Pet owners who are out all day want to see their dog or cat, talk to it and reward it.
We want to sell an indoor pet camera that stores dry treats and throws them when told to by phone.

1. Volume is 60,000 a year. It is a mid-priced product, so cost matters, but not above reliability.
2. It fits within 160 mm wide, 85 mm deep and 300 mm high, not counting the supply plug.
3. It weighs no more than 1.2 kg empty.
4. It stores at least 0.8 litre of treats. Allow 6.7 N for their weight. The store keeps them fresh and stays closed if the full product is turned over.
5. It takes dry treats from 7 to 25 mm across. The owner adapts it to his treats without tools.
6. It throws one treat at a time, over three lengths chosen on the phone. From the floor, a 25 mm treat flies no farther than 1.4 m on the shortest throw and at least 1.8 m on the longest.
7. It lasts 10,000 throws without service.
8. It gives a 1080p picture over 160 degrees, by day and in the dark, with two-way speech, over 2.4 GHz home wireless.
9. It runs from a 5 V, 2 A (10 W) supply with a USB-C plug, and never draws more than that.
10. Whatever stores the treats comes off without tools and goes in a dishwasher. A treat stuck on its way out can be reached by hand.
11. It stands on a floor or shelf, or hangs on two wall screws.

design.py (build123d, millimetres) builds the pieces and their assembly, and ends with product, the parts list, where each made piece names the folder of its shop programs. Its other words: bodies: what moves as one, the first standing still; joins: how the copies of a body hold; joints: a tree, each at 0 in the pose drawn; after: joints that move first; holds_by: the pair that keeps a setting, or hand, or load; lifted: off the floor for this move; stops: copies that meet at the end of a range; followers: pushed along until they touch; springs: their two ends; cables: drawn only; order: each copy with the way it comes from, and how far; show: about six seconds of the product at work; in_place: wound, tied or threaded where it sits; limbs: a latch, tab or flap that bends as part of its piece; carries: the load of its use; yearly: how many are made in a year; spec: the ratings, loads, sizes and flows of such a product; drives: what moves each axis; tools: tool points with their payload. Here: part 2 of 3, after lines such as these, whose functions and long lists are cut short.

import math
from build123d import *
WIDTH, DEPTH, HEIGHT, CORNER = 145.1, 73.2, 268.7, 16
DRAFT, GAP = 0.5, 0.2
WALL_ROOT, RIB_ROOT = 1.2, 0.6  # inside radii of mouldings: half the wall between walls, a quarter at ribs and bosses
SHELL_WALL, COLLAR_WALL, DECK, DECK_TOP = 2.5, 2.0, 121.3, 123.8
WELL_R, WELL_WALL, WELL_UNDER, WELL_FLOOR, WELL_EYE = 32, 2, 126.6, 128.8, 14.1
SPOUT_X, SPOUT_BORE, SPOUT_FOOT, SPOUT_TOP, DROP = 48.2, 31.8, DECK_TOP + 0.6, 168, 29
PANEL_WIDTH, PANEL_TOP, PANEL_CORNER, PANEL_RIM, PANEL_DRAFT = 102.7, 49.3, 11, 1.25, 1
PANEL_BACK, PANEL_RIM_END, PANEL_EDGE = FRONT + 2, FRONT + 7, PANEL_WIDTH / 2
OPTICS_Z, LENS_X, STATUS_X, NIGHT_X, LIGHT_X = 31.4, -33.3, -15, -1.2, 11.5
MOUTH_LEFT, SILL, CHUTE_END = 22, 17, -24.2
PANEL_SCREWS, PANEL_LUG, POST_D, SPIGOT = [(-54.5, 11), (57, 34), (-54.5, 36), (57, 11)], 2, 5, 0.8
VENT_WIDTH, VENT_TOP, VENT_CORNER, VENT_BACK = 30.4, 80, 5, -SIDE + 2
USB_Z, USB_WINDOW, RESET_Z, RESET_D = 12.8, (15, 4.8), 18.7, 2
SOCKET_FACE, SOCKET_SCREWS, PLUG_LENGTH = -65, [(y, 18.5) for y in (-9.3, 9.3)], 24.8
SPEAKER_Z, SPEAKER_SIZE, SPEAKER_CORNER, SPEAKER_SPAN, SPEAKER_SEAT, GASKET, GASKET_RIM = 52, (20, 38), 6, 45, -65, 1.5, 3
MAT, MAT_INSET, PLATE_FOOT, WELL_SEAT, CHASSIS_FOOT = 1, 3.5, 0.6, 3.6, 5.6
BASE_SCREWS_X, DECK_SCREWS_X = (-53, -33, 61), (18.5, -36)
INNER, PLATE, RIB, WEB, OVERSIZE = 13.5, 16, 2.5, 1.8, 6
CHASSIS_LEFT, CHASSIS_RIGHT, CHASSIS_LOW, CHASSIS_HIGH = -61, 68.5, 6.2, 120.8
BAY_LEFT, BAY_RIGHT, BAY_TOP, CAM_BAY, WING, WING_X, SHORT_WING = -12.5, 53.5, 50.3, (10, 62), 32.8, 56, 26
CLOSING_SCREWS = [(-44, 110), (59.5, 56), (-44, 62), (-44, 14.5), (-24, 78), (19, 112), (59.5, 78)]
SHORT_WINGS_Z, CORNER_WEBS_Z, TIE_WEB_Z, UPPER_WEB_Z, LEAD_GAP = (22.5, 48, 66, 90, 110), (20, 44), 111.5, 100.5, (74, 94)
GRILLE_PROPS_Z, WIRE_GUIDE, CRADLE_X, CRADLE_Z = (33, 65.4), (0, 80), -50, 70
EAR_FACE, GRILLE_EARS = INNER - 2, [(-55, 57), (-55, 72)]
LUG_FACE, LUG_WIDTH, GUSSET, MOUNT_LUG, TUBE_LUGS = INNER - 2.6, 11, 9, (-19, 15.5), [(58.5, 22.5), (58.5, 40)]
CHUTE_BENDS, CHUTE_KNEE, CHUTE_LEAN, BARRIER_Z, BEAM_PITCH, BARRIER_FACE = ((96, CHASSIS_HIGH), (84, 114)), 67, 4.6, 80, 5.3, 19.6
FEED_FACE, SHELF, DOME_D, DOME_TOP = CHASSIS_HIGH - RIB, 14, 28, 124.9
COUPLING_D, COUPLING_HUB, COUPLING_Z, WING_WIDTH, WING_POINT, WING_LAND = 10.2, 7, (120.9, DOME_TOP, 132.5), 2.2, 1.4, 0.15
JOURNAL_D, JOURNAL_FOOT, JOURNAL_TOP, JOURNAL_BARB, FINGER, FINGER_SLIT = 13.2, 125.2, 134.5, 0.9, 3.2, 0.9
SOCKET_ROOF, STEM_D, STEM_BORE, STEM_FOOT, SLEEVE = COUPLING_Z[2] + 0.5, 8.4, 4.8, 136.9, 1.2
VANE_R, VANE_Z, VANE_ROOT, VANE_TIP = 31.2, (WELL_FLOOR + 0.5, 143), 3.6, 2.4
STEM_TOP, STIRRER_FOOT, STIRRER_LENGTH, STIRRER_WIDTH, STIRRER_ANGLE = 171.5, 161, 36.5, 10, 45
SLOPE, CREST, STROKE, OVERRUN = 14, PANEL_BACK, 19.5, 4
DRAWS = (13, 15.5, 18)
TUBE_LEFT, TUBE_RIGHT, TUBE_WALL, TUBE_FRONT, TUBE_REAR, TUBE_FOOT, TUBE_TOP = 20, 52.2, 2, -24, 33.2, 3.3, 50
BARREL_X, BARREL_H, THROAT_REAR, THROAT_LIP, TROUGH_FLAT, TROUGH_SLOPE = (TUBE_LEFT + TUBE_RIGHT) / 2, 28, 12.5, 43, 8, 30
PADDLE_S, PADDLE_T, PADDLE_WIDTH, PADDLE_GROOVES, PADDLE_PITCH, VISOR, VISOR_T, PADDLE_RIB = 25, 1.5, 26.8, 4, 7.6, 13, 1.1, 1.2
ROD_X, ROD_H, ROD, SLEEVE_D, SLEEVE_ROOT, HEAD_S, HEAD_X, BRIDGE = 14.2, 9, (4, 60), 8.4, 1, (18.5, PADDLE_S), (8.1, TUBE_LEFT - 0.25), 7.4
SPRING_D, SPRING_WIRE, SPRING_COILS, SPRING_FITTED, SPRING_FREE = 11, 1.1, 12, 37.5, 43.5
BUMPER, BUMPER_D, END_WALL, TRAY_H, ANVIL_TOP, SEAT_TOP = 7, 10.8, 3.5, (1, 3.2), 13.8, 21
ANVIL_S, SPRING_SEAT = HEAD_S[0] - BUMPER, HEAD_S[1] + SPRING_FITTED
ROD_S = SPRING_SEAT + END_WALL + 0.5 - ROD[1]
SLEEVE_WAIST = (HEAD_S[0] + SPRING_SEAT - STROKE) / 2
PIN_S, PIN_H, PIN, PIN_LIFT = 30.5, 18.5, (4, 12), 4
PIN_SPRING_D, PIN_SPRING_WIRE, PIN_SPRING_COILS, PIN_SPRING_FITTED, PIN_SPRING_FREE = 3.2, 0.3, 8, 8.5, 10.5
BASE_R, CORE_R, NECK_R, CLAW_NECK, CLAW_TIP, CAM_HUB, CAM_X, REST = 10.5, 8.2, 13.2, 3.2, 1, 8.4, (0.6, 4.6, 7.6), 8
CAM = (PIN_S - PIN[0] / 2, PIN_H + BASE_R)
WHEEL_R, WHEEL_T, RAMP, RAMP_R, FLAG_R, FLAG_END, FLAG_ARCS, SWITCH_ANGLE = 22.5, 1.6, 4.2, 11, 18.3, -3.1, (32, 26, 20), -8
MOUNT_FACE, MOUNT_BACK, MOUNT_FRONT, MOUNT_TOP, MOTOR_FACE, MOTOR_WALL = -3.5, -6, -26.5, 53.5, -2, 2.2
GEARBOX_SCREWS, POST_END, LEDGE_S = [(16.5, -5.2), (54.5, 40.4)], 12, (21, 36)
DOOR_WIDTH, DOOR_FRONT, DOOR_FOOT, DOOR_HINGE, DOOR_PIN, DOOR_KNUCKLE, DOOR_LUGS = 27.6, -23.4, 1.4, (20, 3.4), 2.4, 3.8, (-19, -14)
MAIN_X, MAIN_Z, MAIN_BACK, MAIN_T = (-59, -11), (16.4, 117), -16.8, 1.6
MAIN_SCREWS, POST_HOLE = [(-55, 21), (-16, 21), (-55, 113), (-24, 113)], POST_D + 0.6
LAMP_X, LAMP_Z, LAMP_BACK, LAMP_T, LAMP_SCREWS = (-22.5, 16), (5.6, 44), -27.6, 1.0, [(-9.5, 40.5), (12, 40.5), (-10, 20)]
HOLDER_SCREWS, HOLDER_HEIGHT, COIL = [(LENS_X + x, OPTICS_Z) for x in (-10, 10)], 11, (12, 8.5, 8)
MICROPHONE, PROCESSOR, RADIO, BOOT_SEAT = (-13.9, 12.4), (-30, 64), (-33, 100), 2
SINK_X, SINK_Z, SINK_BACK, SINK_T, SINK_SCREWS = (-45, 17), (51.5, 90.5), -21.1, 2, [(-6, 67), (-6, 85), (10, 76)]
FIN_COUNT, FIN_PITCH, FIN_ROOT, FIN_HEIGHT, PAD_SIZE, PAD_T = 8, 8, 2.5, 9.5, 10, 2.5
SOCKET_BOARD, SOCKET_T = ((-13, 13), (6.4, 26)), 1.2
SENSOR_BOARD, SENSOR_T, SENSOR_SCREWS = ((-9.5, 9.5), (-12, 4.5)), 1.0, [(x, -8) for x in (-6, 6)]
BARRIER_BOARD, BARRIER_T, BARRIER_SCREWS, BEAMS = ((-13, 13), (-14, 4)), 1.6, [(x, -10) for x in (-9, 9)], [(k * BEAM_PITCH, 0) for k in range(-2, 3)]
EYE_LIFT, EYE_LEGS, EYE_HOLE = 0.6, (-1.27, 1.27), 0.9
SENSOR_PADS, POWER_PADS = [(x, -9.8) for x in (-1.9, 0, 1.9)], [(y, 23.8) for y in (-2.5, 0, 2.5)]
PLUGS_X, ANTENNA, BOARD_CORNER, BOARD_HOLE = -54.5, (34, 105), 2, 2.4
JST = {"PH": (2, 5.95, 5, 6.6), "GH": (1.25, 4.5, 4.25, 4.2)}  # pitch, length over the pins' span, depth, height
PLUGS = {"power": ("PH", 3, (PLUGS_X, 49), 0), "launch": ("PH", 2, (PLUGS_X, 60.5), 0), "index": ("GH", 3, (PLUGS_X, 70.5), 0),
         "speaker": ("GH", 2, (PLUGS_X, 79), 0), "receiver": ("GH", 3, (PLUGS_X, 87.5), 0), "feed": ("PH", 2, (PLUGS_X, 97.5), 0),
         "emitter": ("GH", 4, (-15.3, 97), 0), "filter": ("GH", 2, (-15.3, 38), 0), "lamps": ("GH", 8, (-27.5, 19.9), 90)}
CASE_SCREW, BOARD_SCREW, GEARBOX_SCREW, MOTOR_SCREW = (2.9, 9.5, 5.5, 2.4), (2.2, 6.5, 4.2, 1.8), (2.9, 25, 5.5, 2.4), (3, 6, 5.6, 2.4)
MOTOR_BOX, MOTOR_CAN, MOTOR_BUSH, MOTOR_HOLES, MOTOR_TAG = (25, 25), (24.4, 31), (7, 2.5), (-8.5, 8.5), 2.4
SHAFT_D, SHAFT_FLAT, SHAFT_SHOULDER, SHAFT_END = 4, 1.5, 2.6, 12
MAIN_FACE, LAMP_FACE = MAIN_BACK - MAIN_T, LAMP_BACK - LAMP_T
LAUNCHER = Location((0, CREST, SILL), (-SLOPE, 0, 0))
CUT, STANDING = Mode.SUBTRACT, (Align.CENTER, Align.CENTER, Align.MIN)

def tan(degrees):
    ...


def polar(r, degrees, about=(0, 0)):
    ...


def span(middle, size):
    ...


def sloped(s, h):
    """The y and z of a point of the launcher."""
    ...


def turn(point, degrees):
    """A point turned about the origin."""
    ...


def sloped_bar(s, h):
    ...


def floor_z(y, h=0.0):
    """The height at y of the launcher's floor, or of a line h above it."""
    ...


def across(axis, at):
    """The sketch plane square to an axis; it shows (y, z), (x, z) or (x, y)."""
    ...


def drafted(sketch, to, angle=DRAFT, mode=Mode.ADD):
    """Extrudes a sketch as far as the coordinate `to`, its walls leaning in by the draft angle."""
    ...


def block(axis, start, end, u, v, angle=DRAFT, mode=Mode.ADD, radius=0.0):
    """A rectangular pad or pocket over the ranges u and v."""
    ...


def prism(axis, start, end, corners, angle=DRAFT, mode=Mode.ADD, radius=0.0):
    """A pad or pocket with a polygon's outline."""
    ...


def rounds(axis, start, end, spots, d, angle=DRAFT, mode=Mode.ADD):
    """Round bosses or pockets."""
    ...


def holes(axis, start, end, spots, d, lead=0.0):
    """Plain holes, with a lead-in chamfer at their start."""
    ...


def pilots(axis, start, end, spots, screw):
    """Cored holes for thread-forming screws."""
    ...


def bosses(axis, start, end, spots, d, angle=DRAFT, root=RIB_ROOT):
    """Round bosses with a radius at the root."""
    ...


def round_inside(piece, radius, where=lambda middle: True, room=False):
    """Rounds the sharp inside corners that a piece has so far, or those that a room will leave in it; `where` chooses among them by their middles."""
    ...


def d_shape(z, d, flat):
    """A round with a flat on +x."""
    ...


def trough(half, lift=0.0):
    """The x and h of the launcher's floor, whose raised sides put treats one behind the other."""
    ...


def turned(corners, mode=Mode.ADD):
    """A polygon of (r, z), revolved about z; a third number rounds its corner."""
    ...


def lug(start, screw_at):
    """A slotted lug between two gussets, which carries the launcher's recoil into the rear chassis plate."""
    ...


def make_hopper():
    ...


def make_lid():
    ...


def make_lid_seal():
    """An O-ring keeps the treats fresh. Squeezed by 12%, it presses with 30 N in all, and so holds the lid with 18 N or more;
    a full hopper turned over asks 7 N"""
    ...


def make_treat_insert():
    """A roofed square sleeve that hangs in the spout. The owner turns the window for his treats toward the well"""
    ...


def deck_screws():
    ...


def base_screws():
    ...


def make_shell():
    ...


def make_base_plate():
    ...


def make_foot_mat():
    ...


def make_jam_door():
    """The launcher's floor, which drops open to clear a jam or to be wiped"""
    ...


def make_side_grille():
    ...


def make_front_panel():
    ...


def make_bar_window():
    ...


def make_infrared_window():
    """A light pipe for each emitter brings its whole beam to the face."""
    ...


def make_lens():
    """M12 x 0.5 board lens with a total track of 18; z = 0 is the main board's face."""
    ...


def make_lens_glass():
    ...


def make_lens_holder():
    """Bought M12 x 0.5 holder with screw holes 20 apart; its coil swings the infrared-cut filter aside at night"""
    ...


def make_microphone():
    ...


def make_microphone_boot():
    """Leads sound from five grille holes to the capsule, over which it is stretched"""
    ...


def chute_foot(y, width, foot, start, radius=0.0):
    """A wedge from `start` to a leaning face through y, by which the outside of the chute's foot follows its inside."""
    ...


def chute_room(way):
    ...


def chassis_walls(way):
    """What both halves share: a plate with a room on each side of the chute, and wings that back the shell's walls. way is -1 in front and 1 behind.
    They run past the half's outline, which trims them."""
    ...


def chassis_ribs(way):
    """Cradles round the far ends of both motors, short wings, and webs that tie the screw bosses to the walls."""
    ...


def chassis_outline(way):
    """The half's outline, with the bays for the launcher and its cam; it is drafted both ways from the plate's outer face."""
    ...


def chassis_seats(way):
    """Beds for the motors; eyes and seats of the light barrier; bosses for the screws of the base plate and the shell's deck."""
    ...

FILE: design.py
def make_front_chassis():
    with BuildPart() as half:
        chassis_walls(-1)
        # Low wings back the panel's lugs
        block("y", -PLATE, PANEL_RIM_END + GAP, (TUBE_LEFT - 1.5, WING_X), (0, PANEL_TOP - 5))
        round_inside(half, WALL_ROOT)
        chassis_ribs(-1)
        block("y", -PLATE, PANEL_RIM_END + GAP, (-WING_X, RIB - WING_X), (0, MAIN_Z[0] - 0.8))
        for z in span(ANTENNA[1] - 1.5, 19):
            block("y", -PLATE, -WING, (MAIN_X[1] + 3, WING_X - 1), span(z, WEB))
        block("y", -PLATE, -WING, (TUBE_LEFT + 4, WING_X - 1), span(BARRIER_Z + 8, WEB))
        rounds("y", -INNER, 0, CLOSING_SCREWS, 6.4)
        round_inside(half, RIB_ROOT)
        add(chute_foot(-PLATE, TUBE_RIGHT - TUBE_LEFT, BAY_TOP + 0.1, -INNER))
        round_inside(half, WALL_ROOT, lambda at: abs(at.X - BARREL_X) < 1 and at.Z < CHUTE_KNEE - 1)
        add(chute_room(-1), mode=CUT)
        add(chassis_outline(-1), mode=Mode.INTERSECT)
        block("y", 0, -INNER, span(0, 2 * SHELF + 0.8), (FEED_FACE - 2, CHASSIS_HIGH + 1), mode=CUT)
        rounds("y", 0, 1, CLOSING_SCREWS[:2], 5.2, 3)
        pilots("y", 1, -INNER, CLOSING_SCREWS[:2], CASE_SCREW)
        pilots("y", 0, -INNER, CLOSING_SCREWS[2:], CASE_SCREW)
        # Seats for the main board and the heat sink
        bosses("y", -PLATE, MAIN_BACK, MAIN_SCREWS, 5)
        bosses("y", -INNER, -INNER + 4, MAIN_SCREWS, 4.8)
        pilots("y", MAIN_BACK, MAIN_BACK + 5.8, MAIN_SCREWS, BOARD_SCREW)
        bosses("y", -PLATE, SINK_BACK, SINK_SCREWS, 5)
        pilots("y", SINK_BACK, SINK_BACK + 5.5, SINK_SCREWS, BOARD_SCREW)
        holes("y", -PLATE, -INNER, HOLDER_SCREWS, BOARD_SCREW[2] + 0.8)
        # Posts for the front panel, tied to the low wings; the upper left one passes through the main board
        bosses("y", -PLATE, PANEL_RIM_END, PANEL_SCREWS, POST_D)
        rounds("y", PANEL_RIM_END, PANEL_RIM_END - SPIGOT + 0.1, PANEL_SCREWS[:2], POST_D - 1.15, 5)
        for spots, top in ((PANEL_SCREWS[:2], PANEL_RIM_END - SPIGOT + 0.1), (PANEL_SCREWS[2:], PANEL_RIM_END)):
            pilots("y", top, -PLATE - 4.5, spots, BOARD_SCREW)
        # Props behind the side grille's front edge
        for z in GRILLE_PROPS_Z:
            block("y", -PLATE, -INNER, (VENT_BACK + 1.5 + GAP, CHASSIS_LEFT + 1), span(z, 4))
        chassis_seats(-1)
    return half.part


def feed_motor_screws():
    return [(x, 0) for x in MOTOR_HOLES]


def make_rear_chassis():
    ears, tied = [*GRILLE_EARS, MOUNT_LUG, *TUBE_LUGS], {CLOSING_SCREWS[3]: CHASSIS_LOW + 1, CLOSING_SCREWS[5]: CHASSIS_HIGH - 1}
    with BuildPart() as half:
        chassis_walls(1)
        # The left wing has a gap for the light barrier's lead; webs stiffen the corner that takes the recoil
        for z in ((0, LEAD_GAP[0]), (LEAD_GAP[1], CHASSIS_HIGH - RIB + OVERSIZE)):
            block("y", PLATE, WING, (-WING_X, RIB - WING_X), z)
        block("y", PLATE, WING, (BAY_LEFT - RIB, BAY_LEFT + 0.1), (0, CAM_BAY[1] + RIB))
        block("y", PLATE, WING, (-WING_X, BAY_LEFT), (0, CHASSIS_LOW + RIB))
        round_inside(half, WALL_ROOT)
        chassis_ribs(1)
        for z in (*CORNER_WEBS_Z, sum(CORNER_WEBS_Z) / 2):
            block("y", PLATE, WING, (1 - WING_X, BAY_LEFT - 1), span(z, WEB))
        block("y", PLATE, WING, span(BASE_SCREWS_X[1], WEB), CORNER_WEBS_Z)
        block("y", PLATE, WING, (1 - WING_X, WING_X - 1), span(UPPER_WEB_Z - 4, WEB))
        block("y", PLATE, SHORT_WING, (BAY_LEFT - 1, TUBE_LEFT), (CAM_BAY[1] - 0.1, CAM_BAY[1] + WEB))
        x, z = CLOSING_SCREWS[2]
        block("y", INNER, 3, span(x, WEB), (z, CHASSIS_HIGH - 1))
        rounds("y", INNER, 0, [spot for spot in CLOSING_SCREWS if spot not in tied], 10)
        round_inside(half, RIB_ROOT)
        bosses("y", INNER, 0, list(tied), 10)
        for (x, z), wall in tied.items():
            block("y", INNER, 0.2, span(x, 5), (z, wall))
        add(chute_room(1), mode=CUT)
        add(chassis_outline(1), mode=Mode.INTERSECT)
        add(chute_foot(PLATE, TUBE_RIGHT - TUBE_LEFT - 4 * TUBE_WALL, BAY_TOP + RIB, PLATE + RIB, WALL_ROOT), mode=CUT)
        rounds("y", PLATE + 2, 2.5, CLOSING_SCREWS, 6.4, mode=CUT)
        holes("y", 2.5, 0, CLOSING_SCREWS, 3.3)
        rounds("y", 0, 1.1, CLOSING_SCREWS[:2], 5.4, 3, CUT)
        bosses("y", PLATE, PLATE + 7, ears, 6.2)
        pilots("y", INNER, PLATE + 5.8, ears, CASE_SCREW)
        # The feed motor hangs under a shelf, on a level rib at each side of each screw
        prism("z", FEED_FACE, CHASSIS_HIGH, [(-SHELF, INNER - 0.5), (0.4 - SHELF, 0.7 - INNER), (SHELF - 0.4, 0.7 - INNER), (SHELF, INNER - 0.5)], 0)
        prism("x", *span(0, 2 * SHELF), [(INNER, FEED_FACE - 1), (INNER, FEED_FACE + 0.03), (-INNER, FEED_FACE + 0.3), (-INNER, FEED_FACE - 1)], 0, CUT)
        for x in (hole + side for hole in MOTOR_HOLES for side in (-2.4, 2.4)):
            block("z", FEED_FACE + 0.5, FEED_FACE, span(x, 0.9), (-math.sqrt((MOTOR_BOX[0] / 2) ** 2 - x ** 2), INNER), 0)
        holes("z", FEED_FACE, CHASSIS_HIGH, [(0, 0)], MOTOR_BUSH[0] + 0.15)
        holes("z", FEED_FACE, CHASSIS_HIGH, feed_motor_screws(), 3.3)
        # Two pins hold the light barrier's wires
        bosses("y", PLATE, SHORT_WING + 2, [polar(2.1, angle, WIRE_GUIDE) for angle in (-90, 90)], 3)
        chassis_seats(1)
    return half.part


# ---------------------------------------------------------------- feed

def wheel_body():
    """Journal and stem, with a collar that runs on the hopper's floor and two stubs that key the vanes."""
    top = STEM_TOP - SLEEVE
    with BuildPart(mode=Mode.PRIVATE) as body:
        rounds("z", WELL_FLOOR, WELL_FLOOR + 1.4, [(0, 0)], JOURNAL_D + 2 * SLEEVE, 0)
        block("z", WELL_FLOOR, JOURNAL_TOP, span(0, FINGER + 2 * FINGER_SLIT), span(0, 2 * JOURNAL_D), 0, CUT)
        turned([(0, JOURNAL_FOOT), (JOURNAL_D / 2 - 0.3, JOURNAL_FOOT), (JOURNAL_D / 2, JOURNAL_FOOT + 0.3), (JOURNAL_D / 2, JOURNAL_TOP), (STEM_D / 2, STEM_FOOT),
                (STEM_D / 2, top - 1), (STEM_D / 2 - 1, top), (0, top)])
        block("y", -0.7, 0.7, span(0, JOURNAL_D - 0.4), (JOURNAL_TOP - 1, VANE_Z[1] - 1.5), 0, radius=0.8)
    return body.part


def wheel_socket():
    """Four grooves for the coupling's wings; their flared mouths turn the wheel into line as the hopper is set down.
    The two under the vanes drive; the other two are wider than the fingers, which they leave free to bend."""
    groove, flare = WING_WIDTH / 2 + 0.15, WELL_FLOOR - 0.6
    side = [(groove - 0.05, SOCKET_ROOF), (groove, flare), (COUPLING_HUB / 2 + 0.3, JOURNAL_FOOT)]
    with BuildPart(mode=Mode.PRIVATE) as socket:
        for axis in "xy":
            prism(axis, -JOURNAL_D, JOURNAL_D, [*side, *[(-u, z) for u, z in reversed(side)]], 0)
        block("z", JOURNAL_FOOT, COUPLING_Z[2], span(0, FINGER + FINGER_SLIT), span(0, JOURNAL_D))
        rounds("z", JOURNAL_FOOT, SOCKET_ROOF, [(0, 0)], COUPLING_D + 0.45, mode=Mode.INTERSECT)
        rounds("z", JOURNAL_FOOT, SOCKET_ROOF, [(0, 0)], COUPLING_HUB + 0.45)
        rounds("z", SOCKET_ROOF, STEM_TOP - SLEEVE - 2, [(0, 0)], STEM_BORE)
    return socket.part


def make_feed_wheel():
    """Two barbed fingers keep it in the hopper's floor, with which it lifts off the coupling."""
    barb, ledge = JOURNAL_D / 2 + JOURNAL_BARB, WELL_UNDER - GAP
    with BuildPart() as wheel:
        turned([(0, JOURNAL_FOOT), (JOURNAL_D / 2 + 0.3, JOURNAL_FOOT), (barb, ledge - 0.2), (barb, ledge), (0, ledge)])
        block("z", JOURNAL_FOOT, ledge, span(0, FINGER), span(0, 3 * barb), 0, Mode.INTERSECT)
        add(wheel_body())
        for way in (-1, 1):
            for x in span(0, FINGER + FINGER_SLIT):
                block("y", way * barb, way * (COUPLING_D / 2 - 0.7), span(x, FINGER_SLIT), (JOURNAL_FOOT - 1, COUPLING_Z[2]), 0, CUT)
        add(wheel_socket(), mode=CUT)
    return wheel.part


def soft_blade(length, heights):
    side = [(0, VANE_ROOT / 2), (STEM_D / 2 + SLEEVE, VANE_ROOT / 2), (length, VANE_TIP / 2)]
    with BuildPart(mode=Mode.PRIVATE) as blade:
        prism("z", *heights, [*side, *[(x, -y) for x, y in reversed(side)]], 0, radius=0.8)
    return blade.part


def make_feed_vanes():
    """Two vanes of 60 Shore A sweep the well and fold round a trapped treat; the arm over them reaches up into the heap and breaks its arches."""
    root = STEM_D / 2 + SLEEVE
    with BuildPart() as vanes:
        turned([(0, SOCKET_ROOF), (JOURNAL_D / 2 + SLEEVE, SOCKET_ROOF), (JOURNAL_D / 2 + SLEEVE, JOURNAL_TOP + 0.5), (root, STEM_FOOT + 0.5),
                (root, STEM_TOP - 1.5), (root - 1.5, STEM_TOP), (0, STEM_TOP)])
        with PolarLocations(0, 2):
            add(soft_blade(VANE_R, VANE_Z))
        with Locations(Location((0, 0, STIRRER_FOOT), (0, -STIRRER_ANGLE, 0))):
            add(soft_blade(STIRRER_LENGTH, span(0, STIRRER_WIDTH)))
        add(wheel_body(), mode=CUT)
    return vanes.part


def shaft_bore(z):
    """A D-bore for the gearmotor's shaft, with room for retaining compound."""
    return d_shape(z, SHAFT_D + 0.05, SHAFT_FLAT + 0.025)


def coupling_section(z):
    with BuildSketch(across("z", z)) as sketch:
        Rectangle(2 * COUPLING_D, WING_WIDTH)
        Rectangle(WING_WIDTH, 2 * COUPLING_D)
        Circle(COUPLING_D / 2, mode=Mode.INTERSECT)
        Circle(COUPLING_HUB / 2)
    return sketch


def make_feed_coupling():
    """Its round foot closes the hole in the deck, and its pointed wings find the wheel's grooves however the wheel stands."""
    foot, step, top = COUPLING_Z
    side = [(WING_WIDTH / 2 - WING_LAND, top - WING_POINT), (WING_LAND, top)]
    with BuildPart() as coupling:
        for axis in "xy":
            prism(axis, -COUPLING_D, COUPLING_D, [*side, *[(-u, z) for u, z in reversed(side)]], 0)
        rounds("z", step, top, [(0, 0)], COUPLING_D, 0, Mode.INTERSECT)
        rounds("z", step, top, [(0, 0)], COUPLING_HUB, 0)
        drafted(coupling_section(step), top - WING_POINT, 0)
        rounds("z", foot, step, [(0, 0)], COUPLING_D, 0)
        drafted(shaft_bore(foot), top, 0, CUT)
    return coupling.part


def make_gearmotor():
    """25 mm spur gearmotor with two M3 holes 17 apart; z = 0 is its face."""
    rear = -MOTOR_BOX[1] - MOTOR_CAN[1]
    with BuildPart() as motor:
        rounds("z", 0, -MOTOR_BOX[1], [(0, 0)], MOTOR_BOX[0], 0)
        rounds("z", -MOTOR_BOX[1], rear, [(0, 0)], MOTOR_CAN[0], 0)
        chamfer(motor.edges().group_by(Axis.Z)[0] + motor.edges().group_by(Axis.Z)[-1], 0.4)
        rounds("z", 0, MOTOR_BUSH[1], [(0, 0)], MOTOR_BUSH[0], 0)
        chamfer(motor.edges().group_by(Axis.Z)[-1], 0.3)
        rounds("z", rear, rear - 1.5, [(0, 0)], 5, 0)
        for y in MOTOR_HOLES:
            block("z", rear, rear - MOTOR_TAG, span(0, 1.5), span(y, 0.4), 0)
        holes("z", MOTOR_BUSH[1], -6, [(0, 0)], SHAFT_D + 0.04)
        holes("z", 0, -5, [(x, 0) for x in MOTOR_HOLES], MOTOR_SCREW[0])
    return motor.part


def make_motor_shaft():
    """The gearmotor's 4 mm D-shaft."""
    with BuildPart() as shaft:
        rounds("z", -5.95, SHAFT_SHOULDER, [(0, 0)], SHAFT_D, 0)
        drafted(d_shape(SHAFT_SHOULDER, SHAFT_D, SHAFT_FLAT), SHAFT_END, 0)
        chamfer(shaft.edges().group_by(Axis.Z)[-1], 0.4)
    return shaft.part


# ---------------------------------------------------------------- launcher

def gearbox_screws():
    return [sloped(*p) for p in GEARBOX_SCREWS]


def tube_rooms():
    """The barrel, open below and behind, and the throat, open above."""
    walls, roof, rear, front = span(BARREL_X, TUBE_RIGHT - TUBE_LEFT - 2 * TUBE_WALL), floor_z(THROAT_REAR, BARREL_H), TUBE_REAR + 2, TUBE_FRONT + TUBE_WALL
    with BuildPart() as barrel:
        block("z", TUBE_FOOT - 1, THROAT_LIP, walls, (THROAT_REAR - 2, rear))
        prism("x", *walls, [*[(y, floor_z(y, BARREL_H)) for y in (THROAT_REAR - 2, rear)], (rear, TUBE_TOP), (THROAT_REAR - 2, TUBE_TOP)], 0, CUT)
        round_inside(barrel, TUBE_WALL / 2, lambda at: at.Z > BARREL_H and abs(at.X - BARREL_X) > 1, room=True)
        block("z", TUBE_FOOT - 1, roof, walls, (TUBE_FRONT - 2, THROAT_REAR))
        block("z", TUBE_FOOT - 1, THROAT_LIP, walls, (TUBE_FRONT - 2, front + 0.75))
    with BuildPart() as throat:
        block("z", TUBE_TOP + 1, roof, (walls[0] + 0.2, walls[1] - 0.2), (front, INNER + 2))
        prism("x", *walls, [(THROAT_REAR, roof), (INNER + 2, roof), (INNER + 2, TUBE_TOP + 1), (INNER + 0.6, TUBE_TOP + 1)], 0, CUT)
        round_inside(throat, TUBE_WALL / 2, lambda at: roof + 1 < at.Z < TUBE_TOP, room=True)
    return barrel.part, throat.part


def make_launch_tube():
    """It slides over the paddle from the front, until its ledge meets the stop under the mount's tray."""
    bend, wall = THROAT_REAR + 3, TUBE_LEFT + TUBE_WALL
    with BuildPart() as tube:
        block("x", TUBE_LEFT, wall, (0, TUBE_REAR - 0.3), (SILL, TUBE_TOP - 0.3), 0, radius=4)
        prism("x", TUBE_LEFT, TUBE_RIGHT, [(TUBE_FRONT, TUBE_FOOT), (TUBE_REAR, TUBE_FOOT), (TUBE_REAR, floor_z(TUBE_REAR, BARREL_H + 2.3)),
                                           (bend, floor_z(bend, BARREL_H + 2.3)), (INNER + 2.8, TUBE_TOP), (TUBE_FRONT, TUBE_TOP)], radius=0.8)
        round_inside(tube, TUBE_WALL / 2, lambda at: abs(at.X - wall) < 0.1)
        add(tube_rooms(), mode=CUT)
        prism("x", TUBE_LEFT, wall + 1, sloped_bar((PADDLE_S - OVERRUN - 0.3, 2 * SPRING_SEAT), span(PIN_H, BRIDGE + 0.5)), 0, CUT, 0.6)
        for x in (TUBE_LEFT, TUBE_RIGHT - 3):
            holes("x", x, x + 3, [DOOR_HINGE], DOOR_PIN + GAP)
        bosses("x", TUBE_LEFT, POST_END, gearbox_screws(), 6.4)
        pilots("x", POST_END, TUBE_LEFT, gearbox_screws(), GEARBOX_SCREW)
        prism("x", TUBE_LEFT, TUBE_LEFT - 3, sloped_bar(LEDGE_S, (TRAY_H[0] - 1.6, TRAY_H[0])), radius=0.5)
        for spot in TUBE_LUGS:
            lug(TUBE_RIGHT, spot)
        round_inside(tube, RIB_ROOT, lambda at: abs(at.X - TUBE_RIGHT) < 0.01)
    return tube.part


def launch_motor_screws():
    y, z = sloped(*CAM)
    return [(y, z + step) for step in MOTOR_HOLES]


def switch_spots(spots):
    """The y and z of places on the sensor board."""
    angle = SWITCH_ANGLE - SLOPE
    return [polar(u, angle + 90, polar(FLAG_R - v, angle, sloped(*CAM))) for u, v in spots]

def make_motor_mount():
    """A plate with the motor's seat, and a tray whose end walls hold the guide rod and take the spring's push and the bumper's blow."""
    axis, (under, over), (s, h) = [sloped(*CAM)], TRAY_H, GEARBOX_SCREWS[0]
    front, rear, lean = ANVIL_S - END_WALL, SPRING_SEAT + END_WALL, 0.12
    tray = [(front, under), (rear, under), (rear, SEAT_TOP), (SPRING_SEAT - lean, SEAT_TOP), (SPRING_SEAT - lean, over),
            (ANVIL_S + lean, over), (ANVIL_S + lean, ANVIL_TOP), (front, ANVIL_TOP)]
    outline = [(MOUNT_FRONT, TUBE_FOOT), (TUBE_REAR, TUBE_FOOT), (TUBE_REAR, MOUNT_TOP - (TUBE_REAR - INNER) * tan(SLOPE)),
               (INNER, MOUNT_TOP), (-INNER, MOUNT_TOP), (MOUNT_FRONT, BARREL_H)]
    with BuildPart(mode=Mode.PRIVATE) as blank:
        for end in (MOUNT_BACK, TUBE_LEFT):
            prism("x", MOUNT_FACE, end, outline, radius=2)
    with BuildPart() as mount:
        block("x", MOUNT_FACE, MOUNT_BACK, span(0, DEPTH + OVERSIZE), (-OVERSIZE, MOUNT_TOP + OVERSIZE), 0)
        prism("x", MOUNT_FACE, TUBE_LEFT - GAP, [sloped(*p) for p in tray], radius=0.6)
        round_inside(mount, WALL_ROOT)
        prism("x", MOUNT_FACE, TUBE_LEFT - GAP, sloped_bar((LEDGE_S[1] - 0.1, LEDGE_S[1] + 1.9), (under - 2.4, under + 1)))
        # Two webs tie the lower post to the tray, and make a closed box under the bumper's wall
        prism("x", MOUNT_FACE, POST_END, [sloped(*p) for p in ((s - 6.9, under + 1), (s - 3, h - 1), (s + 3, h - 1), (s + 6.9, under + 1))])
        rounds("x", MOUNT_FACE, POST_END, gearbox_screws(), 7.2)
        # Motor's cup
        rounds("x", MOUNT_FACE, MOTOR_FACE + MOTOR_WALL, axis, MOTOR_BOX[0] + 4.2)
        rounds("x", MOUNT_BACK, MOTOR_FACE, axis, MOTOR_BOX[0] + 0.4, mode=CUT)
        round_inside(mount, RIB_ROOT, lambda at: at.X < POST_END - 1 and sloped(LEDGE_S[1] - 1, 0)[0] > at.Y or at.Z > SILL)
        add(blank.part, mode=Mode.INTERSECT)
        prism("x", POST_END, MOUNT_FACE, [sloped(*p) for p in ((s - 4.6, under + 0.2), (s - 3.2, h + 3.2), (s + 3.2, h + 3.2), (s + 4.6, under + 0.2))], mode=CUT, radius=RIB_ROOT)
        rounds("x", MOUNT_BACK, POST_END, gearbox_screws(), 3.6, mode=CUT)
        # The rod slips through the front wall and is 0.07 tight in the rear one
        with Locations(LAUNCHER):
            holes("y", front, ANVIL_S + 1, [(ROD_X, ROD_H)], ROD[0] + 0.05, 0.4)
            holes("y", rear, SPRING_SEAT - 1, [(ROD_X, ROD_H)], ROD[0] - 0.07)
        holes("x", MOTOR_FACE, MOTOR_FACE + MOTOR_WALL, axis, MOTOR_BUSH[0] + 0.15, 0.3)
        holes("x", MOTOR_FACE, MOTOR_FACE + MOTOR_WALL, launch_motor_screws(), 3.3)
        # Bosses for the sensor board, and windows for its parts and its lead's joints
        bosses("x", MOUNT_FACE, MOUNT_FACE + 4.5, switch_spots(SENSOR_SCREWS), 4.8)
        pilots("x", MOUNT_BACK, MOUNT_FACE + 3.6, switch_spots(SENSOR_SCREWS), BOARD_SCREW)
        for (left, right), (low, high) in (((-6.2, 2.6), (-3.6, 3.5)), ((-3, 3), span(SENSOR_PADS[0][1], 2.4))):
            prism("x", MOUNT_BACK, MOUNT_FACE + RIB_ROOT, switch_spots([(left, low), (right, low), (right, high), (left, high)]), 0, CUT, 0.5)
        lug(MOUNT_BACK, MOUNT_LUG)
        round_inside(mount, RIB_ROOT, lambda at: abs(at.X - MOUNT_BACK) < 0.01)
    return mount.part


def claws():
    """For each claw of the cam: the angles at which it meets the pin, at which its involute ends, and at which it lets go."""
    reach, sweeps = PIN[0] / 2 + CLAW_TIP, []
    for draw in DRAWS:
        tip_r = math.hypot(PIN[0] / 2 + draw, BASE_R) - reach
        roll = math.degrees((CLAW_TIP + math.sqrt(tip_r ** 2 - BASE_R ** 2)) / BASE_R)
        sweeps.append((roll, roll + math.degrees(math.asin(BASE_R / tip_r) - math.asin((BASE_R - reach) / tip_r))))
    dwell = (360 - sum(free for _, free in sweeps)) / len(DRAWS)
    starts = [REST + sum(free + dwell for _, free in sweeps[:k]) for k in range(len(DRAWS))]
    return [(start, start + roll, start + free) for start, (roll, free) in zip(starts, sweeps)]


def involute(start, angle, inside=0.0):
    """The point of a claw's flank that lies on the pin's line when the cam has turned by `angle`."""
    return turn((BASE_R * math.radians(angle - start) - inside, -BASE_R), -angle)


def cam_outline(z):
    """The flanks are involutes, which push the pin squarely along its line."""
    neck, shoulder = math.degrees(CLAW_NECK / BASE_R), math.degrees(math.sqrt(NECK_R ** 2 - BASE_R ** 2) / BASE_R)
    with BuildSketch(across("z", z), mode=Mode.PRIVATE) as outline:
        Circle(CORE_R)
        for start, hold, _ in claws():
            flank = [involute(start, start + (hold - start) * math.sqrt(k / 16)) for k in range(17)]
            back = [involute(start + neck, start + neck + shoulder * math.sqrt(k / 4)) for k in range(5)]
            centre = Vector(involute(start, hold, CLAW_TIP))
            slant = Vector(back[-1]) - centre
            heel = centre + slant.normalized().rotate(Axis.Z, math.degrees(math.acos(CLAW_TIP / slant.length))) * CLAW_TIP
            with BuildLine():
                Spline(*flank)
                ThreePointArc(flank[-1], centre + centre.normalized() * CLAW_TIP, heel)
                Line(heel, back[-1])
                Spline(*back)
                Polyline(back[0], (0, 0), flank[0])
            make_face()
        fillet([v for v in outline.vertices() if abs(math.hypot(v.X, v.Y) - CORE_R) < 0.01 and abs(v.Y) > 0.01], 0.8)
    return outline


def make_cam():
    """Each claw draws the latch pin back and lets it slip under its round tip; z is the product's x."""
    hub, low, high = CAM_X
    with BuildPart() as cam:
        drafted(cam_outline(low), high, 0)
        rounds("z", hub, low, [(0, 0)], CAM_HUB, 0)
        drafted(shaft_bore(hub), high, 0, CUT)
    return cam.part


def make_cam_wheel():
    """Turned backward, its ramps lift the latch pin over the claws, which chooses the throw.
    A flag darkens the switch from where its claw is held drawn until it has let go; its length tells the claw."""
    _, face, crest = CAM_X
    with BuildPart() as wheel:
        for start, _, _ in claws():
            with BuildPart(mode=Mode.PRIVATE) as ramp:
                prism("y", -RAMP_R, -CORE_R / 2, [(PIN[0] - RAMP, face), (PIN[0] + 1, face), (PIN[0] + 1, crest), (PIN[0], crest)], 0)
            add(ramp.part, rotation=(0, 0, -start - math.degrees((PIN[0] + CLAW_NECK) / BASE_R)))
        rounds("z", face, crest, [(0, 0)], 2 * RAMP_R, 0, Mode.INTERSECT)
        holes("z", face, crest, [(0, 0)], 2 * CORE_R + 0.3)
        with BuildPart(mode=Mode.PRIVATE) as cam:
            drafted(cam_outline(face), crest, 0)
        for play in (-0.4, 4, 8):
            add(cam.part, rotation=(0, 0, play), mode=CUT)
        rounds("z", face - WHEEL_T, face, [(0, 0)], 2 * WHEEL_R, 0)
        rounds("z", face - WHEEL_T, CAM_X[0] + 0.3, [(0, 0)], CAM_HUB + 2.6, 0)
        holes("z", face, CAM_X[0], [(0, 0)], CAM_HUB - 0.1, 0.3)
        with BuildSketch(across("z", face - WHEEL_T)) as flags:
            for (_, hold, _), arc in zip(claws(), FLAG_ARCS):
                end = math.degrees(0.75 / FLAG_R)
                with BuildLine(mode=Mode.PRIVATE) as path:
                    CenterArc((0, 0), FLAG_R, SWITCH_ANGLE - hold - arc + end, arc - 2 * end)
                SlotArc(path.wire(), 1.5)
        drafted(flags, FLAG_END, 1)
    return wheel.part


def make_paddle():
    """In the launcher's x, s and h: a sleeve on the guide rod, a bridge with the latch pin through the tube's wall, and the blade."""
    (front, seat), (left, right), back, top = HEAD_S, HEAD_X, PADDLE_S + PADDLE_T, BARREL_H - 0.5
    sides, levels, tail, pin_end = span(BARREL_X, PADDLE_WIDTH), span(PIN_H, BRIDGE), PIN_S + BRIDGE / 2, CAM_X[1] + PIN[1]
    root = pin_end + PIN_SPRING_FITTED + 1.8
    with BuildPart() as paddle:
        prism("y", PADDLE_S, back, [*trough(PADDLE_WIDTH / 2, 0.5), (sides[1], top), (sides[0], top)], 1, radius=0.8)
        with BuildSketch(across("y", PADDLE_S)) as grooves:
            with Locations((BARREL_X, BARREL_H / 2 + 2)), GridLocations(PADDLE_PITCH, 1, PADDLE_GROOVES, 1):
                Rectangle(1.7, 17)
        drafted(grooves, PADDLE_S + 0.6, 5, CUT)
        # Two ribs carry the blade, and a visor keeps treats from falling behind it
        with BuildPart(mode=Mode.PRIVATE) as ribs:
            for h in span(PIN_H, BRIDGE - 1.9):
                block("y", back, tail, (root - 1, sides[1] - 0.4), span(h, PADDLE_RIB))
            prism("z", *levels, [(root - 1, back), (sides[1], back), (sides[1], back + 1), (root, tail), (root - 1, tail)], 0, Mode.INTERSECT)
        add(ribs.part)
        block("y", back, PADDLE_S + VISOR, span(BARREL_X, PADDLE_WIDTH - 0.4), (top - 0.1 - VISOR_T, top - 0.1), radius=0.5)
        # Striking head, sleeve, and the hollow arm that joins them to the bridge. The head is deep and the blade light, for the bumper stops them off centre
        block("y", seat, front, HEAD_X, (TRAY_H[1] + 2 * GAP, levels[1]), radius=1.5)
        bosses("y", seat, SPRING_SEAT - STROKE, [(ROD_X, ROD_H)], SLEEVE_D, root=SLEEVE_ROOT)
        block("y", seat, tail, HEAD_X, levels, radius=1.5)
        block("y", seat, tail, (right - 2, sides[0] + 1), levels)
        block("y", back, tail, (sides[0], root), span(PIN_H, BRIDGE - 2 * PADDLE_T * tan(DRAFT)))
        # The shutter covers the tube's slot ahead of the drawn bridge
        block("y", seat, PADDLE_S - OVERRUN - STROKE, (right - 1.6, right), span(PIN_H + 0.2, BRIDGE + 1.6))
        block("y", front, PIN_S - BRIDGE / 2, (left + 1.8, right - 1.8), span(PIN_H, BRIDGE - 3.4), 1, CUT, 0.8)
        block("y", front, seat - 2.5, (left + 1.8, ROD_X + 1.3), (ROD_H + 5, PIN_H), 1, CUT, 0.8)
        for end in (front, SPRING_SEAT - STROKE):
            rounds("y", SLEEVE_WAIST, end, [(ROD_X, ROD_H)], ROD[0] + 0.2, -DRAFT, CUT)
        rounds("y", front, front + 0.4, [(ROD_X, ROD_H)], ROD[0] + 1.1, 45, CUT)
        holes("x", left, pin_end + PIN_LIFT - 0.1, [(PIN_S, PIN_H)], PIN[0] + 0.15, 0.3)
        holes("x", left, pin_end + PIN_SPRING_FITTED, [(PIN_S, PIN_H)], PIN_SPRING_D + 0.2)
    return paddle.part


def make_spring(d, wire, length):
    with BuildPart() as spring:
        rounds("z", 0, length, [(0, 0)], d, 0)
        holes("z", 0, length, [(0, 0)], d - 2 * wire)
    return spring.part


def make_launch_spring():
    """1.1 N/mm: 7 N at rest and 26 N at the longest draw. The soft rate keeps the swing of its stress, and the cam's torque, low."""
    with BuildPart() as spring:
        add(make_spring(SPRING_D, SPRING_WIRE, SPRING_FITTED))
        # The end coils' round wire lies in the root of the paddle's sleeve
        fillet(spring.edges().filter_by(GeomType.CIRCLE).group_by(SortBy.RADIUS)[0], SPRING_WIRE / 2)
    return spring.part


def make_pin_spring():
    """0.36 N/mm: it holds the latch pin against the cam wheel with 0.7 N."""
    return make_spring(PIN_SPRING_D, PIN_SPRING_WIRE, PIN_SPRING_FITTED)


def make_bumper():
    """A ring of microcellular polyurethane that grips the rod: it bears the spring's 7 N at rest, and stops an empty shot within 4 mm, at about 90 N."""
    with BuildPart() as bumper:
        rounds("z", 0, BUMPER, [(0, 0)], BUMPER_D)
        rounds("z", BUMPER, 0, [(0, 0)], ROD[0] - 0.1, mode=CUT)
    return bumper.part


def make_dowel(d, length):
    with BuildPart() as pin:
        Cylinder(d / 2, length, align=STANDING)
        chamfer(pin.edges().filter_by(GeomType.CIRCLE), d / 10)
    return pin.part


# ---------------------------------------------------------------- electrics

def board(u, v, thickness, screws):
    block("z", 0, thickness, u, v, 0, radius=BOARD_CORNER)
    holes("z", 0, thickness, screws, BOARD_HOLE)


def make_main_board():
    with BuildPart() as pcb:
        board(MAIN_X, MAIN_Z, MAIN_T, MAIN_SCREWS + HOLDER_SCREWS)
        holes("z", 0, MAIN_T, [PANEL_SCREWS[2]], POST_HOLE)
    return pcb.part


def make_lamp_board():
    with BuildPart() as pcb:
        board(LAMP_X, LAMP_Z, LAMP_T, LAMP_SCREWS)
    return pcb.part


def make_barrier_board():
    with BuildPart() as pcb:
        board(*BARRIER_BOARD, BARRIER_T, BARRIER_SCREWS)
        holes("z", 0, BARRIER_T, [(x, y + leg) for x, y in BEAMS for leg in EYE_LEGS], EYE_HOLE)
    return pcb.part


def make_emitter_board():
    return make_barrier_board()


def make_receiver_board():
    return make_barrier_board()


def make_eye():
    """Emitter or phototransistor in a 3 mm round package; z = 0 is its flange's back."""
    with BuildPart() as eye:
        rounds("z", 0, 5.2, [(0, 0)], 3, 0)
        fillet(eye.edges().group_by(Axis.Z)[-1], 1.4)
        rounds("z", 0, 1, [(0, 0)], 3.8, 0)
        for leg in EYE_LEGS:
            block("z", 0, -3.2, span(0, 0.5), span(leg, 0.5), 0)
    return eye.part


def socket_points(spots):
    """Places on the socket board, which is seen from the left."""
    return [(-y, z) for y, z in spots]


def make_socket_board():
    with BuildPart() as pcb:
        board(*SOCKET_BOARD, SOCKET_T, socket_points(SOCKET_SCREWS))
    return pcb.part


def make_sensor_board():
    with BuildPart() as pcb:
        board(*SENSOR_BOARD, SENSOR_T, SENSOR_SCREWS)
    return pcb.part


def make_heat_sink():
    with BuildPart() as sink:
        block("z", 0, SINK_T, SINK_X, SINK_Z, 3, radius=2)
        with BuildSketch(across("z", SINK_T)) as fins:
            with Locations((sum(SINK_X) / 2, sum(SINK_Z) / 2)), GridLocations(FIN_PITCH, 1, FIN_COUNT, 1):
                SlotOverall(SINK_Z[1] - SINK_Z[0] - 3, FIN_ROOT, rotation=90)
        drafted(fins, SINK_T + FIN_HEIGHT, 2.5)
        floor = sink.faces().filter_by(Plane.XY).group_by(Axis.Z)[1][0]
        fillet([edge for wire in floor.inner_wires() for edge in wire.edges()], 0.6)
        rounds("z", SINK_T, 0, SINK_SCREWS, 2.9, 4, CUT)
    return sink.part


def make_thermal_pad():
    with BuildPart() as pad:
        block("z", 0, PAD_T, span(0, PAD_SIZE), span(0, PAD_SIZE), 0, radius=1)
    return pad.part


def make_processor():
    """QFN-88, 10 x 10."""
    with BuildPart() as chip:
        block("z", 0, 0.9, span(0, 10), span(0, 10), 0)
    return chip.part


def make_image_sensor():
    """Leadless 32-pin package, 7 x 7, with a glass lid."""
    with BuildPart() as chip:
        block("z", 0, 0.9, span(0, 7), span(0, 7), 0)
        block("z", 0.9, 1.3, span(0, 6.4), span(0, 4.4), 0)
    return chip.part


def make_radio_module():
    with BuildPart() as module:
        block("z", 0, 0.8, span(0, 18), span(0, 14.3), 0)
        block("z", 0.8, 3.2, (-7.8, 4.2), span(0, 12.3), 0)
        rounds("z", 0.8, 3.2, [(6.4, 4.4)], 2.6, 0)
    return module.part


def make_antenna():
    with BuildPart() as foil:
        block("z", 0, 0.3, span(0, 32), span(0, 9), 0, radius=1)
        block("z", 0.3, 1.6, (-15, -12), span(0, 2), 0)
    return foil.part


def make_optical_switch():
    with BuildPart() as fork:
        block("z", 0, 5.4, span(0, 4.2), span(0, 6.4), 0)
        block("z", 1.8, 5.4, span(0, 4.2), span(0, 3), 0, CUT)
    return fork.part


def make_speaker():
    """z = 0 is the seat of its lugs; the cone looks toward +z."""
    front = SPEAKER_SEAT - VENT_BACK - GASKET + 0.5
    with BuildPart() as speaker:
        block("z", front, -1.5, span(0, SPEAKER_SIZE[0]), span(0, SPEAKER_SIZE[1]), 0, radius=SPEAKER_CORNER)
        block("z", front, front - 1, span(0, SPEAKER_SIZE[0] - 5), span(0, SPEAKER_SIZE[1] - 5), 30, CUT, 4)
        block("z", 0, -1.5, span(0, 6), span(0, SPEAKER_SPAN + 5.6), 0, radius=2.8)
        block("z", -1.5, -4.5, span(0, 12), span(0, 20), 0, radius=3)
        for x in (-3, 3):
            block("z", -1.5, -2.5, span(x, 2), span(14, 2), 0)
        holes("z", 0, -1.5, [(0, y) for y in span(0, SPEAKER_SPAN)], 2.4)
    return speaker.part


def make_speaker_gasket():
    with BuildPart() as gasket:
        block("z", 0, GASKET, span(0, SPEAKER_SIZE[0]), span(0, SPEAKER_SIZE[1]), 0, radius=SPEAKER_CORNER)
        block("z", 0, GASKET, *(span(0, size - 2 * GASKET_RIM) for size in SPEAKER_SIZE), 0, CUT, SPEAKER_CORNER - GASKET_RIM)
    return gasket.part


def usb_oval(z, length, width):
    with BuildSketch(across("z", z)) as sketch:
        SlotOverall(length, width)
    return sketch


def make_usb_socket():
    """Upright USB Type-C receptacle, 8.34 x 2.56 inside."""
    with BuildPart() as socket:
        drafted(usb_oval(0, 8.94, 3.16), 7, 0)
        drafted(usb_oval(7, 8.34, 2.56), 0.8, 0, CUT)
        block("z", 0.8, 5.2, span(0, 6.7), span(0, 0.7), 0)
    return socket.part


def make_usb_plug():
    """USB Type-C plug, 8.25 x 2.4, whose contacts grip the tongue; z = 0 is the receptacle's foot."""
    with BuildPart() as plug:
        drafted(usb_oval(7.4, 11.5, 4.4), PLUG_LENGTH - 1.3, 0)
        fillet(plug.edges().group_by(Axis.Z)[-1], 0.5)
        rounds("z", PLUG_LENGTH - 1.3, PLUG_LENGTH, [(0, 0)], 3.2, 5)
        drafted(usb_oval(7.4, 8.25, 2.4), 0.8, 0)
        block("z", 0.8, 5.5, span(0, 6.8), span(0, 0.66), 0, CUT)
    return plug.part


def make_socket(series, pins):
    """Upright JST header; its pins lie along y."""
    pitch, more, depth, height = JST[series]
    length = pitch * (pins - 1) + more
    with BuildPart() as socket:
        block("z", 0, height, span(0, depth), span(0, length), 0)
        block("z", height, 1.4, span(0, depth - 1.4), span(0, length - 2), 0, CUT)
        block("z", height, 1.4, (0, depth), span(0, 1.2), 0, CUT)
    return socket.part


def make_plug(series, pins):
    pitch, more, depth, height = JST[series]
    length = pitch * (pins - 1) + more
    with BuildPart() as plug:
        block("z", 1.4, height + 0.1, span(0, depth - 1.4), span(0, length - 1.96), 0)
        block("z", 1.6, height + 0.1, (0, depth / 2), span(0, 1.1), 0)
        block("z", height + 0.1, height + 1.3, span(0, depth - 0.6), span(0, length - 1), 0)
    return plug.part


def make_screw(d, length, head_d, head_h, pointed=True):
    tip = (0.1 * d, -length), (d / 2, 0.8 * d - length)
    with BuildPart() as screw:
        turned([(0, -length), *(tip if pointed else [(d / 2, -length)]), (d / 2, 0), (head_d / 2, 0), (head_d / 2, head_h), (0, head_h)])
        fillet(screw.edges().group_by(Axis.Z)[-1], 0.42 * head_h)
        with BuildSketch(across("z", head_h)) as recess:
            Rectangle(0.55 * head_d, 0.14 * head_d)
            Rectangle(0.14 * head_d, 0.55 * head_d)
        drafted(recess, 0.4 * head_h, 0, CUT)
    return screw.part


# ---------------------------------------------------------------- places

BACKWARD = Vector(0, *polar(1, -SLOPE))


def forward(y, spot=(0, 0)):
    """A place whose z looks out of the front."""
    return across("y", y).location * Pos(*spot)


def rearward(y, spot, angle=0):
    return Plane((spot[0], y, spot[1]), (polar(1, angle)[0], 0, polar(1, angle)[1]), (0, 1, 0)).location


def leftward(x, spot=(0, 0)):
    return Plane((x, *spot), (0, -1, 0), (-1, 0, 0)).location


def rightward(x, spot, angle=0):
    return Plane((x, *spot), (0, *polar(1, angle)), (1, 0, 0)).location


def on_rod(s):
    return LAUNCHER * Plane((ROD_X, s, ROD_H), (1, 0, 0), (0, 1, 0)).location


def plug_place(name):
    _, _, spot, angle = PLUGS[name]
    return forward(MAIN_FACE, spot) * Rot(0, 0, angle)


def plugs_of(series, pins):
    return [plug_place(name) for name, plug in PLUGS.items() if plug[:2] == (series, pins)]


def eyes(place):
    return [place * Pos(*spot, BARRIER_T + EYE_LIFT) for spot in BEAMS]


CAM_PLACE = rightward(0, sloped(*CAM), -SLOPE)
SWITCH_PLACE = rightward(MOUNT_BACK - SENSOR_T, *switch_spots([(0, 0)]), SWITCH_ANGLE - SLOPE + 90)
EMITTER_PLACE = rearward(-BARRIER_FACE - BARRIER_T, (BARREL_X, BARRIER_Z), 180)
RECEIVER_PLACE = forward(BARRIER_FACE + BARRIER_T, (BARREL_X, BARRIER_Z))
LENS_PLACE, SPEAKER_PLACE = forward(MAIN_FACE, (LENS_X, OPTICS_Z)), leftward(SPEAKER_SEAT, (0, SPEAKER_Z))

if __name__ == "__main__":
    case_screw, board_screw, gearbox_screw = make_screw(*CASE_SCREW), make_screw(*BOARD_SCREW), make_screw(*GEARBOX_SCREW)
    motor_screw, gearmotor, shaft, bar_window, eye = make_screw(*MOTOR_SCREW, False), make_gearmotor(), make_motor_shaft(), make_bar_window(), make_eye()
    assembly = Compound(children=[
        Location() * make_rear_chassis(),  # Rear chassis-1
        Location() * make_front_chassis(),  # Front chassis-1
        Location() * make_shell(),  # Shell-1
        Location() * make_base_plate(),  # Base plate-1
        Location() * make_foot_mat(),  # Foot mat-1
        Location() * make_jam_door(),  # Jam door-1
        Location() * make_hopper(),  # Hopper-1
        Location() * make_lid(),  # Lid-1
        Location() * make_lid_seal(),  # Lid seal-1
        Pos(SPOUT_X, 0, 0) * make_treat_insert(),  # Treat insert-1
        Location() * make_side_grille(),  # Side grille-1
        Location() * make_front_panel(),  # Front panel-1
        forward(PANEL_BACK, (STATUS_X, OPTICS_Z)) * bar_window,  # Status window-1
        forward(PANEL_BACK, (LIGHT_X, OPTICS_Z)) * bar_window,  # Light sensor window-1
        forward(PANEL_BACK, (NIGHT_X, OPTICS_Z)) * make_infrared_window(),  # Infrared window-1
        forward(LAMP_BACK) * make_lamp_board(),  # Lamp board-1
        forward(LAMP_FACE, MICROPHONE) * make_microphone(),  # Microphone-1
        forward(LAMP_FACE, MICROPHONE) * make_microphone_boot(),  # Microphone boot-1
        Location() * make_feed_wheel(),  # Feed wheel-1
        Location() * make_feed_vanes(),  # Feed vanes-1
        Location() * make_feed_coupling(),  # Feed coupling-1
        Pos(0, 0, FEED_FACE) * gearmotor,  # Feed motor-1
        Pos(0, 0, FEED_FACE) * shaft,  # Feed motor shaft-1
        EMITTER_PLACE * make_emitter_board(),  # Emitter board-1
        *[place * eye for place in eyes(EMITTER_PLACE)],  # Barrier emitter
        RECEIVER_PLACE * make_receiver_board(),  # Receiver board-1
        *[place * eye for place in eyes(RECEIVER_PLACE)],  # Phototransistor
        Location() * make_launch_tube(),  # Launch tube-1
        Location() * make_motor_mount(),  # Motor mount-1
        rightward(MOTOR_FACE, sloped(*CAM), 90) * gearmotor,  # Launch motor-1
        CAM_PLACE * Pos(0, 0, MOTOR_FACE) * shaft,  # Launch motor shaft-1
        CAM_PLACE * make_cam(),  # Cam-1
        CAM_PLACE * make_cam_wheel(),  # Cam wheel-1
        LAUNCHER * make_paddle(),  # Paddle-1
        rightward(CAM_X[1], sloped(PIN_S, PIN_H)) * make_dowel(*PIN),  # Latch pin-1
        rightward(CAM_X[1] + PIN[1], sloped(PIN_S, PIN_H)) * make_pin_spring(),  # Pin spring-1
        on_rod(ROD_S) * make_dowel(*ROD),  # Guide rod-1
        on_rod(HEAD_S[1]) * make_launch_spring(),  # Launch spring-1
        on_rod(ANVIL_S) * make_bumper(),  # Bumper-1
        SWITCH_PLACE * make_sensor_board(),  # Sensor board-1
        SWITCH_PLACE * Pos(0, 0, SENSOR_T) * make_optical_switch(),  # Optical switch-1
        forward(MAIN_BACK) * make_main_board(),  # Main board-1
        forward(MAIN_FACE, PROCESSOR) * make_processor(),  # Video processor-1
        forward(MAIN_FACE, RADIO) * make_radio_module(),  # Radio module-1
        LENS_PLACE * make_image_sensor(),  # Image sensor-1
        LENS_PLACE * make_lens_holder(),  # Lens holder-1
        LENS_PLACE * make_lens(),  # Lens barrel-1
        LENS_PLACE * make_lens_glass(),  # Lens glass-1
        forward(SINK_BACK + PAD_T, PROCESSOR) * make_thermal_pad(),  # Thermal pad-1
        forward(SINK_BACK) * make_heat_sink(),  # Heat sink-1
        forward(-PLATE, ANTENNA) * make_antenna(),  # Antenna-1
        *[place * make_socket("PH", 3) for place in plugs_of("PH", 3)],  # Power socket
        *[place * make_plug("PH", 3) for place in plugs_of("PH", 3)],  # Power plug
        *[place * make_socket("PH", 2) for place in plugs_of("PH", 2)],  # Motor socket
        *[place * make_plug("PH", 2) for place in plugs_of("PH", 2)],  # Motor plug
        *[place * make_socket("GH", 3) for place in plugs_of("GH", 3)],  # Sensor socket
        *[place * make_plug("GH", 3) for place in plugs_of("GH", 3)],  # Sensor plug
        *[place * make_socket("GH", 2) for place in plugs_of("GH", 2)],  # Two-pin socket
        *[place * make_plug("GH", 2) for place in plugs_of("GH", 2)],  # Two-pin plug
        *[place * make_socket("GH", 4) for place in plugs_of("GH", 4)],  # Four-pin socket
        *[place * make_plug("GH", 4) for place in plugs_of("GH", 4)],  # Four-pin plug
        *[place * make_socket("GH", 8) for place in plugs_of("GH", 8)],  # Eight-pin socket
        *[place * make_plug("GH", 8) for place in plugs_of("GH", 8)],  # Eight-pin plug
        SPEAKER_PLACE * make_speaker(),  # Speaker-1
        leftward(VENT_BACK + GASKET, (0, SPEAKER_Z)) * make_speaker_gasket(),  # Speaker gasket-1
        leftward(SOCKET_FACE + SOCKET_T) * make_socket_board(),  # Socket board-1
        leftward(SOCKET_FACE, (0, USB_Z)) * make_usb_socket(),  # USB socket-1
        leftward(SOCKET_FACE, (0, USB_Z)) * make_usb_plug(),  # USB plug-1
        *[rearward(2.5, p) * case_screw for p in CLOSING_SCREWS],  # Chassis screw
        *[Location((*p, WELL_SEAT), (180, 0, 0)) * case_screw for p in base_screws()],  # Base screw
        *[Pos(*p, DECK_TOP) * case_screw for p in deck_screws()],  # Deck screw
        *[forward(LUG_FACE, p) * case_screw for p in (MOUNT_LUG, *TUBE_LUGS)],  # Launcher screw
        *[forward(EAR_FACE, p) * case_screw for p in GRILLE_EARS],  # Grille screw
        *[leftward(MOUNT_BACK, p) * gearbox_screw for p in gearbox_screws()],  # Gearbox screw
        *[rightward(MOTOR_FACE + MOTOR_WALL, p) * motor_screw for p in launch_motor_screws()],  # Launch motor screw
        *[Pos(*p, CHASSIS_HIGH) * motor_screw for p in feed_motor_screws()],  # Feed motor screw
        *[forward(MAIN_FACE, p) * board_screw for p in MAIN_SCREWS],  # Main board screw
        *[forward(SINK_BACK - SINK_T, p) * board_screw for p in SINK_SCREWS],  # Heat sink screw
        *[forward(PANEL_RIM_END - PANEL_LUG, p) * board_screw for p in PANEL_SCREWS],  # Panel screw
        *[rearward(LAMP_BACK, p) * board_screw for p in LAMP_SCREWS],  # Lamp board screw
        *[rearward(MAIN_BACK, p) * board_screw for p in HOLDER_SCREWS],  # Lens holder screw
        *[SWITCH_PLACE * Location(p, (180, 0, 0)) * board_screw for p in SENSOR_SCREWS],  # Sensor screw
        *[place * Location(p, (180, 0, 0)) * board_screw for place in (EMITTER_PLACE, RECEIVER_PLACE) for p in BARRIER_SCREWS],  # Barrier screw
        *[rightward(SOCKET_FACE + SOCKET_T, p) * board_screw for p in SOCKET_SCREWS],  # Socket board screw
        *[rightward(SPEAKER_SEAT + 1.5, (0, z)) * board_screw for z in span(SPEAKER_Z, SPEAKER_SPAN)],  # Speaker screw
    ])


# ---------------------------------------------------------------- product

def made(material, finish, folder=None, **more):
    return {"material": material, "finish": finish, "folder": folder, **more}


def bought(name, finish, grams, material="ABS", **more):
    return {"bought": name, "finish": finish, "grams": grams, "material": material, **more}


def copies(name, *numbers):
    return [f"{name}-{n}" for n in numbers]


def first(name, count):
    return copies(name, *range(1, count + 1))


def put(names, way=None, travel=30):
    """A step of assembly; `way` is the side that the pieces come from."""
    names = [names] if isinstance(names, str) else names
    return {"put": names, "from": list(way), "travel": travel} if way else {"put": names}


def lead(d, colour, *points):
    return {"d": d, "finish": f"{colour} plastic", "through": [["frame", list(at), list(way)] for at, way in points]}


UP, DOWN, LEFT, RIGHT, AHEAD, BEHIND = (0, 0, 1), (0, 0, -1), (-1, 0, 0), (1, 0, 0), (0, -1, 0), (0, 1, 0)
COLOURS = {2: ("red", "black"), 3: ("red", "yellow", "black"), 4: ("red", None, None, "black"), 8: ("red", "black", "orange", "yellow", "green", "blue", "grey", "white")}


def harness(name, route, d=1.0):
    """One wire for each loaded pin of a plug, along route(wire, offset, place on the plug)."""
    series, pins, _, _ = PLUGS[name]
    pitch, _, _, height = JST[series]
    wires, loaded = [], [(pin, colour) for pin, colour in enumerate(COLOURS[pins]) if colour]
    for wire, (pin, colour) in enumerate(loaded):
        start = (plug_place(name) * Pos(0, (pin - (pins - 1) / 2) * pitch, height + 1.3)).position
        wires.append(lead(d, colour, (start, AHEAD), *route(wire, wire - (len(loaded) - 1) / 2, start)))
    return wires


def round_edge(start):
    """Out of a plug and round the chassis' left edge."""
    return [(start + (-5, -4.4, 0), LEFT), (start + (-10, 0.6, 0), BEHIND), ((start.X - 10, -PLATE - 0.5, start.Z), BEHIND)]


def inward(start):
    return [*round_edge(start), ((CHASSIS_LEFT + 1, 1.7 - INNER, start.Z), RIGHT)]

def power_route(pin, step, start):
    (y, z), x = POWER_PADS[pin], CHASSIS_LEFT + 1.35 * step
    return [*round_edge(start), ((x, 1.7 - INNER, 41), DOWN), ((x, 1.7 - INNER, 31), DOWN), ((-58.5, y - 4.5, z - 1.3 * pin), BEHIND), ((SOCKET_FACE + SOCKET_T, y, z), LEFT)]
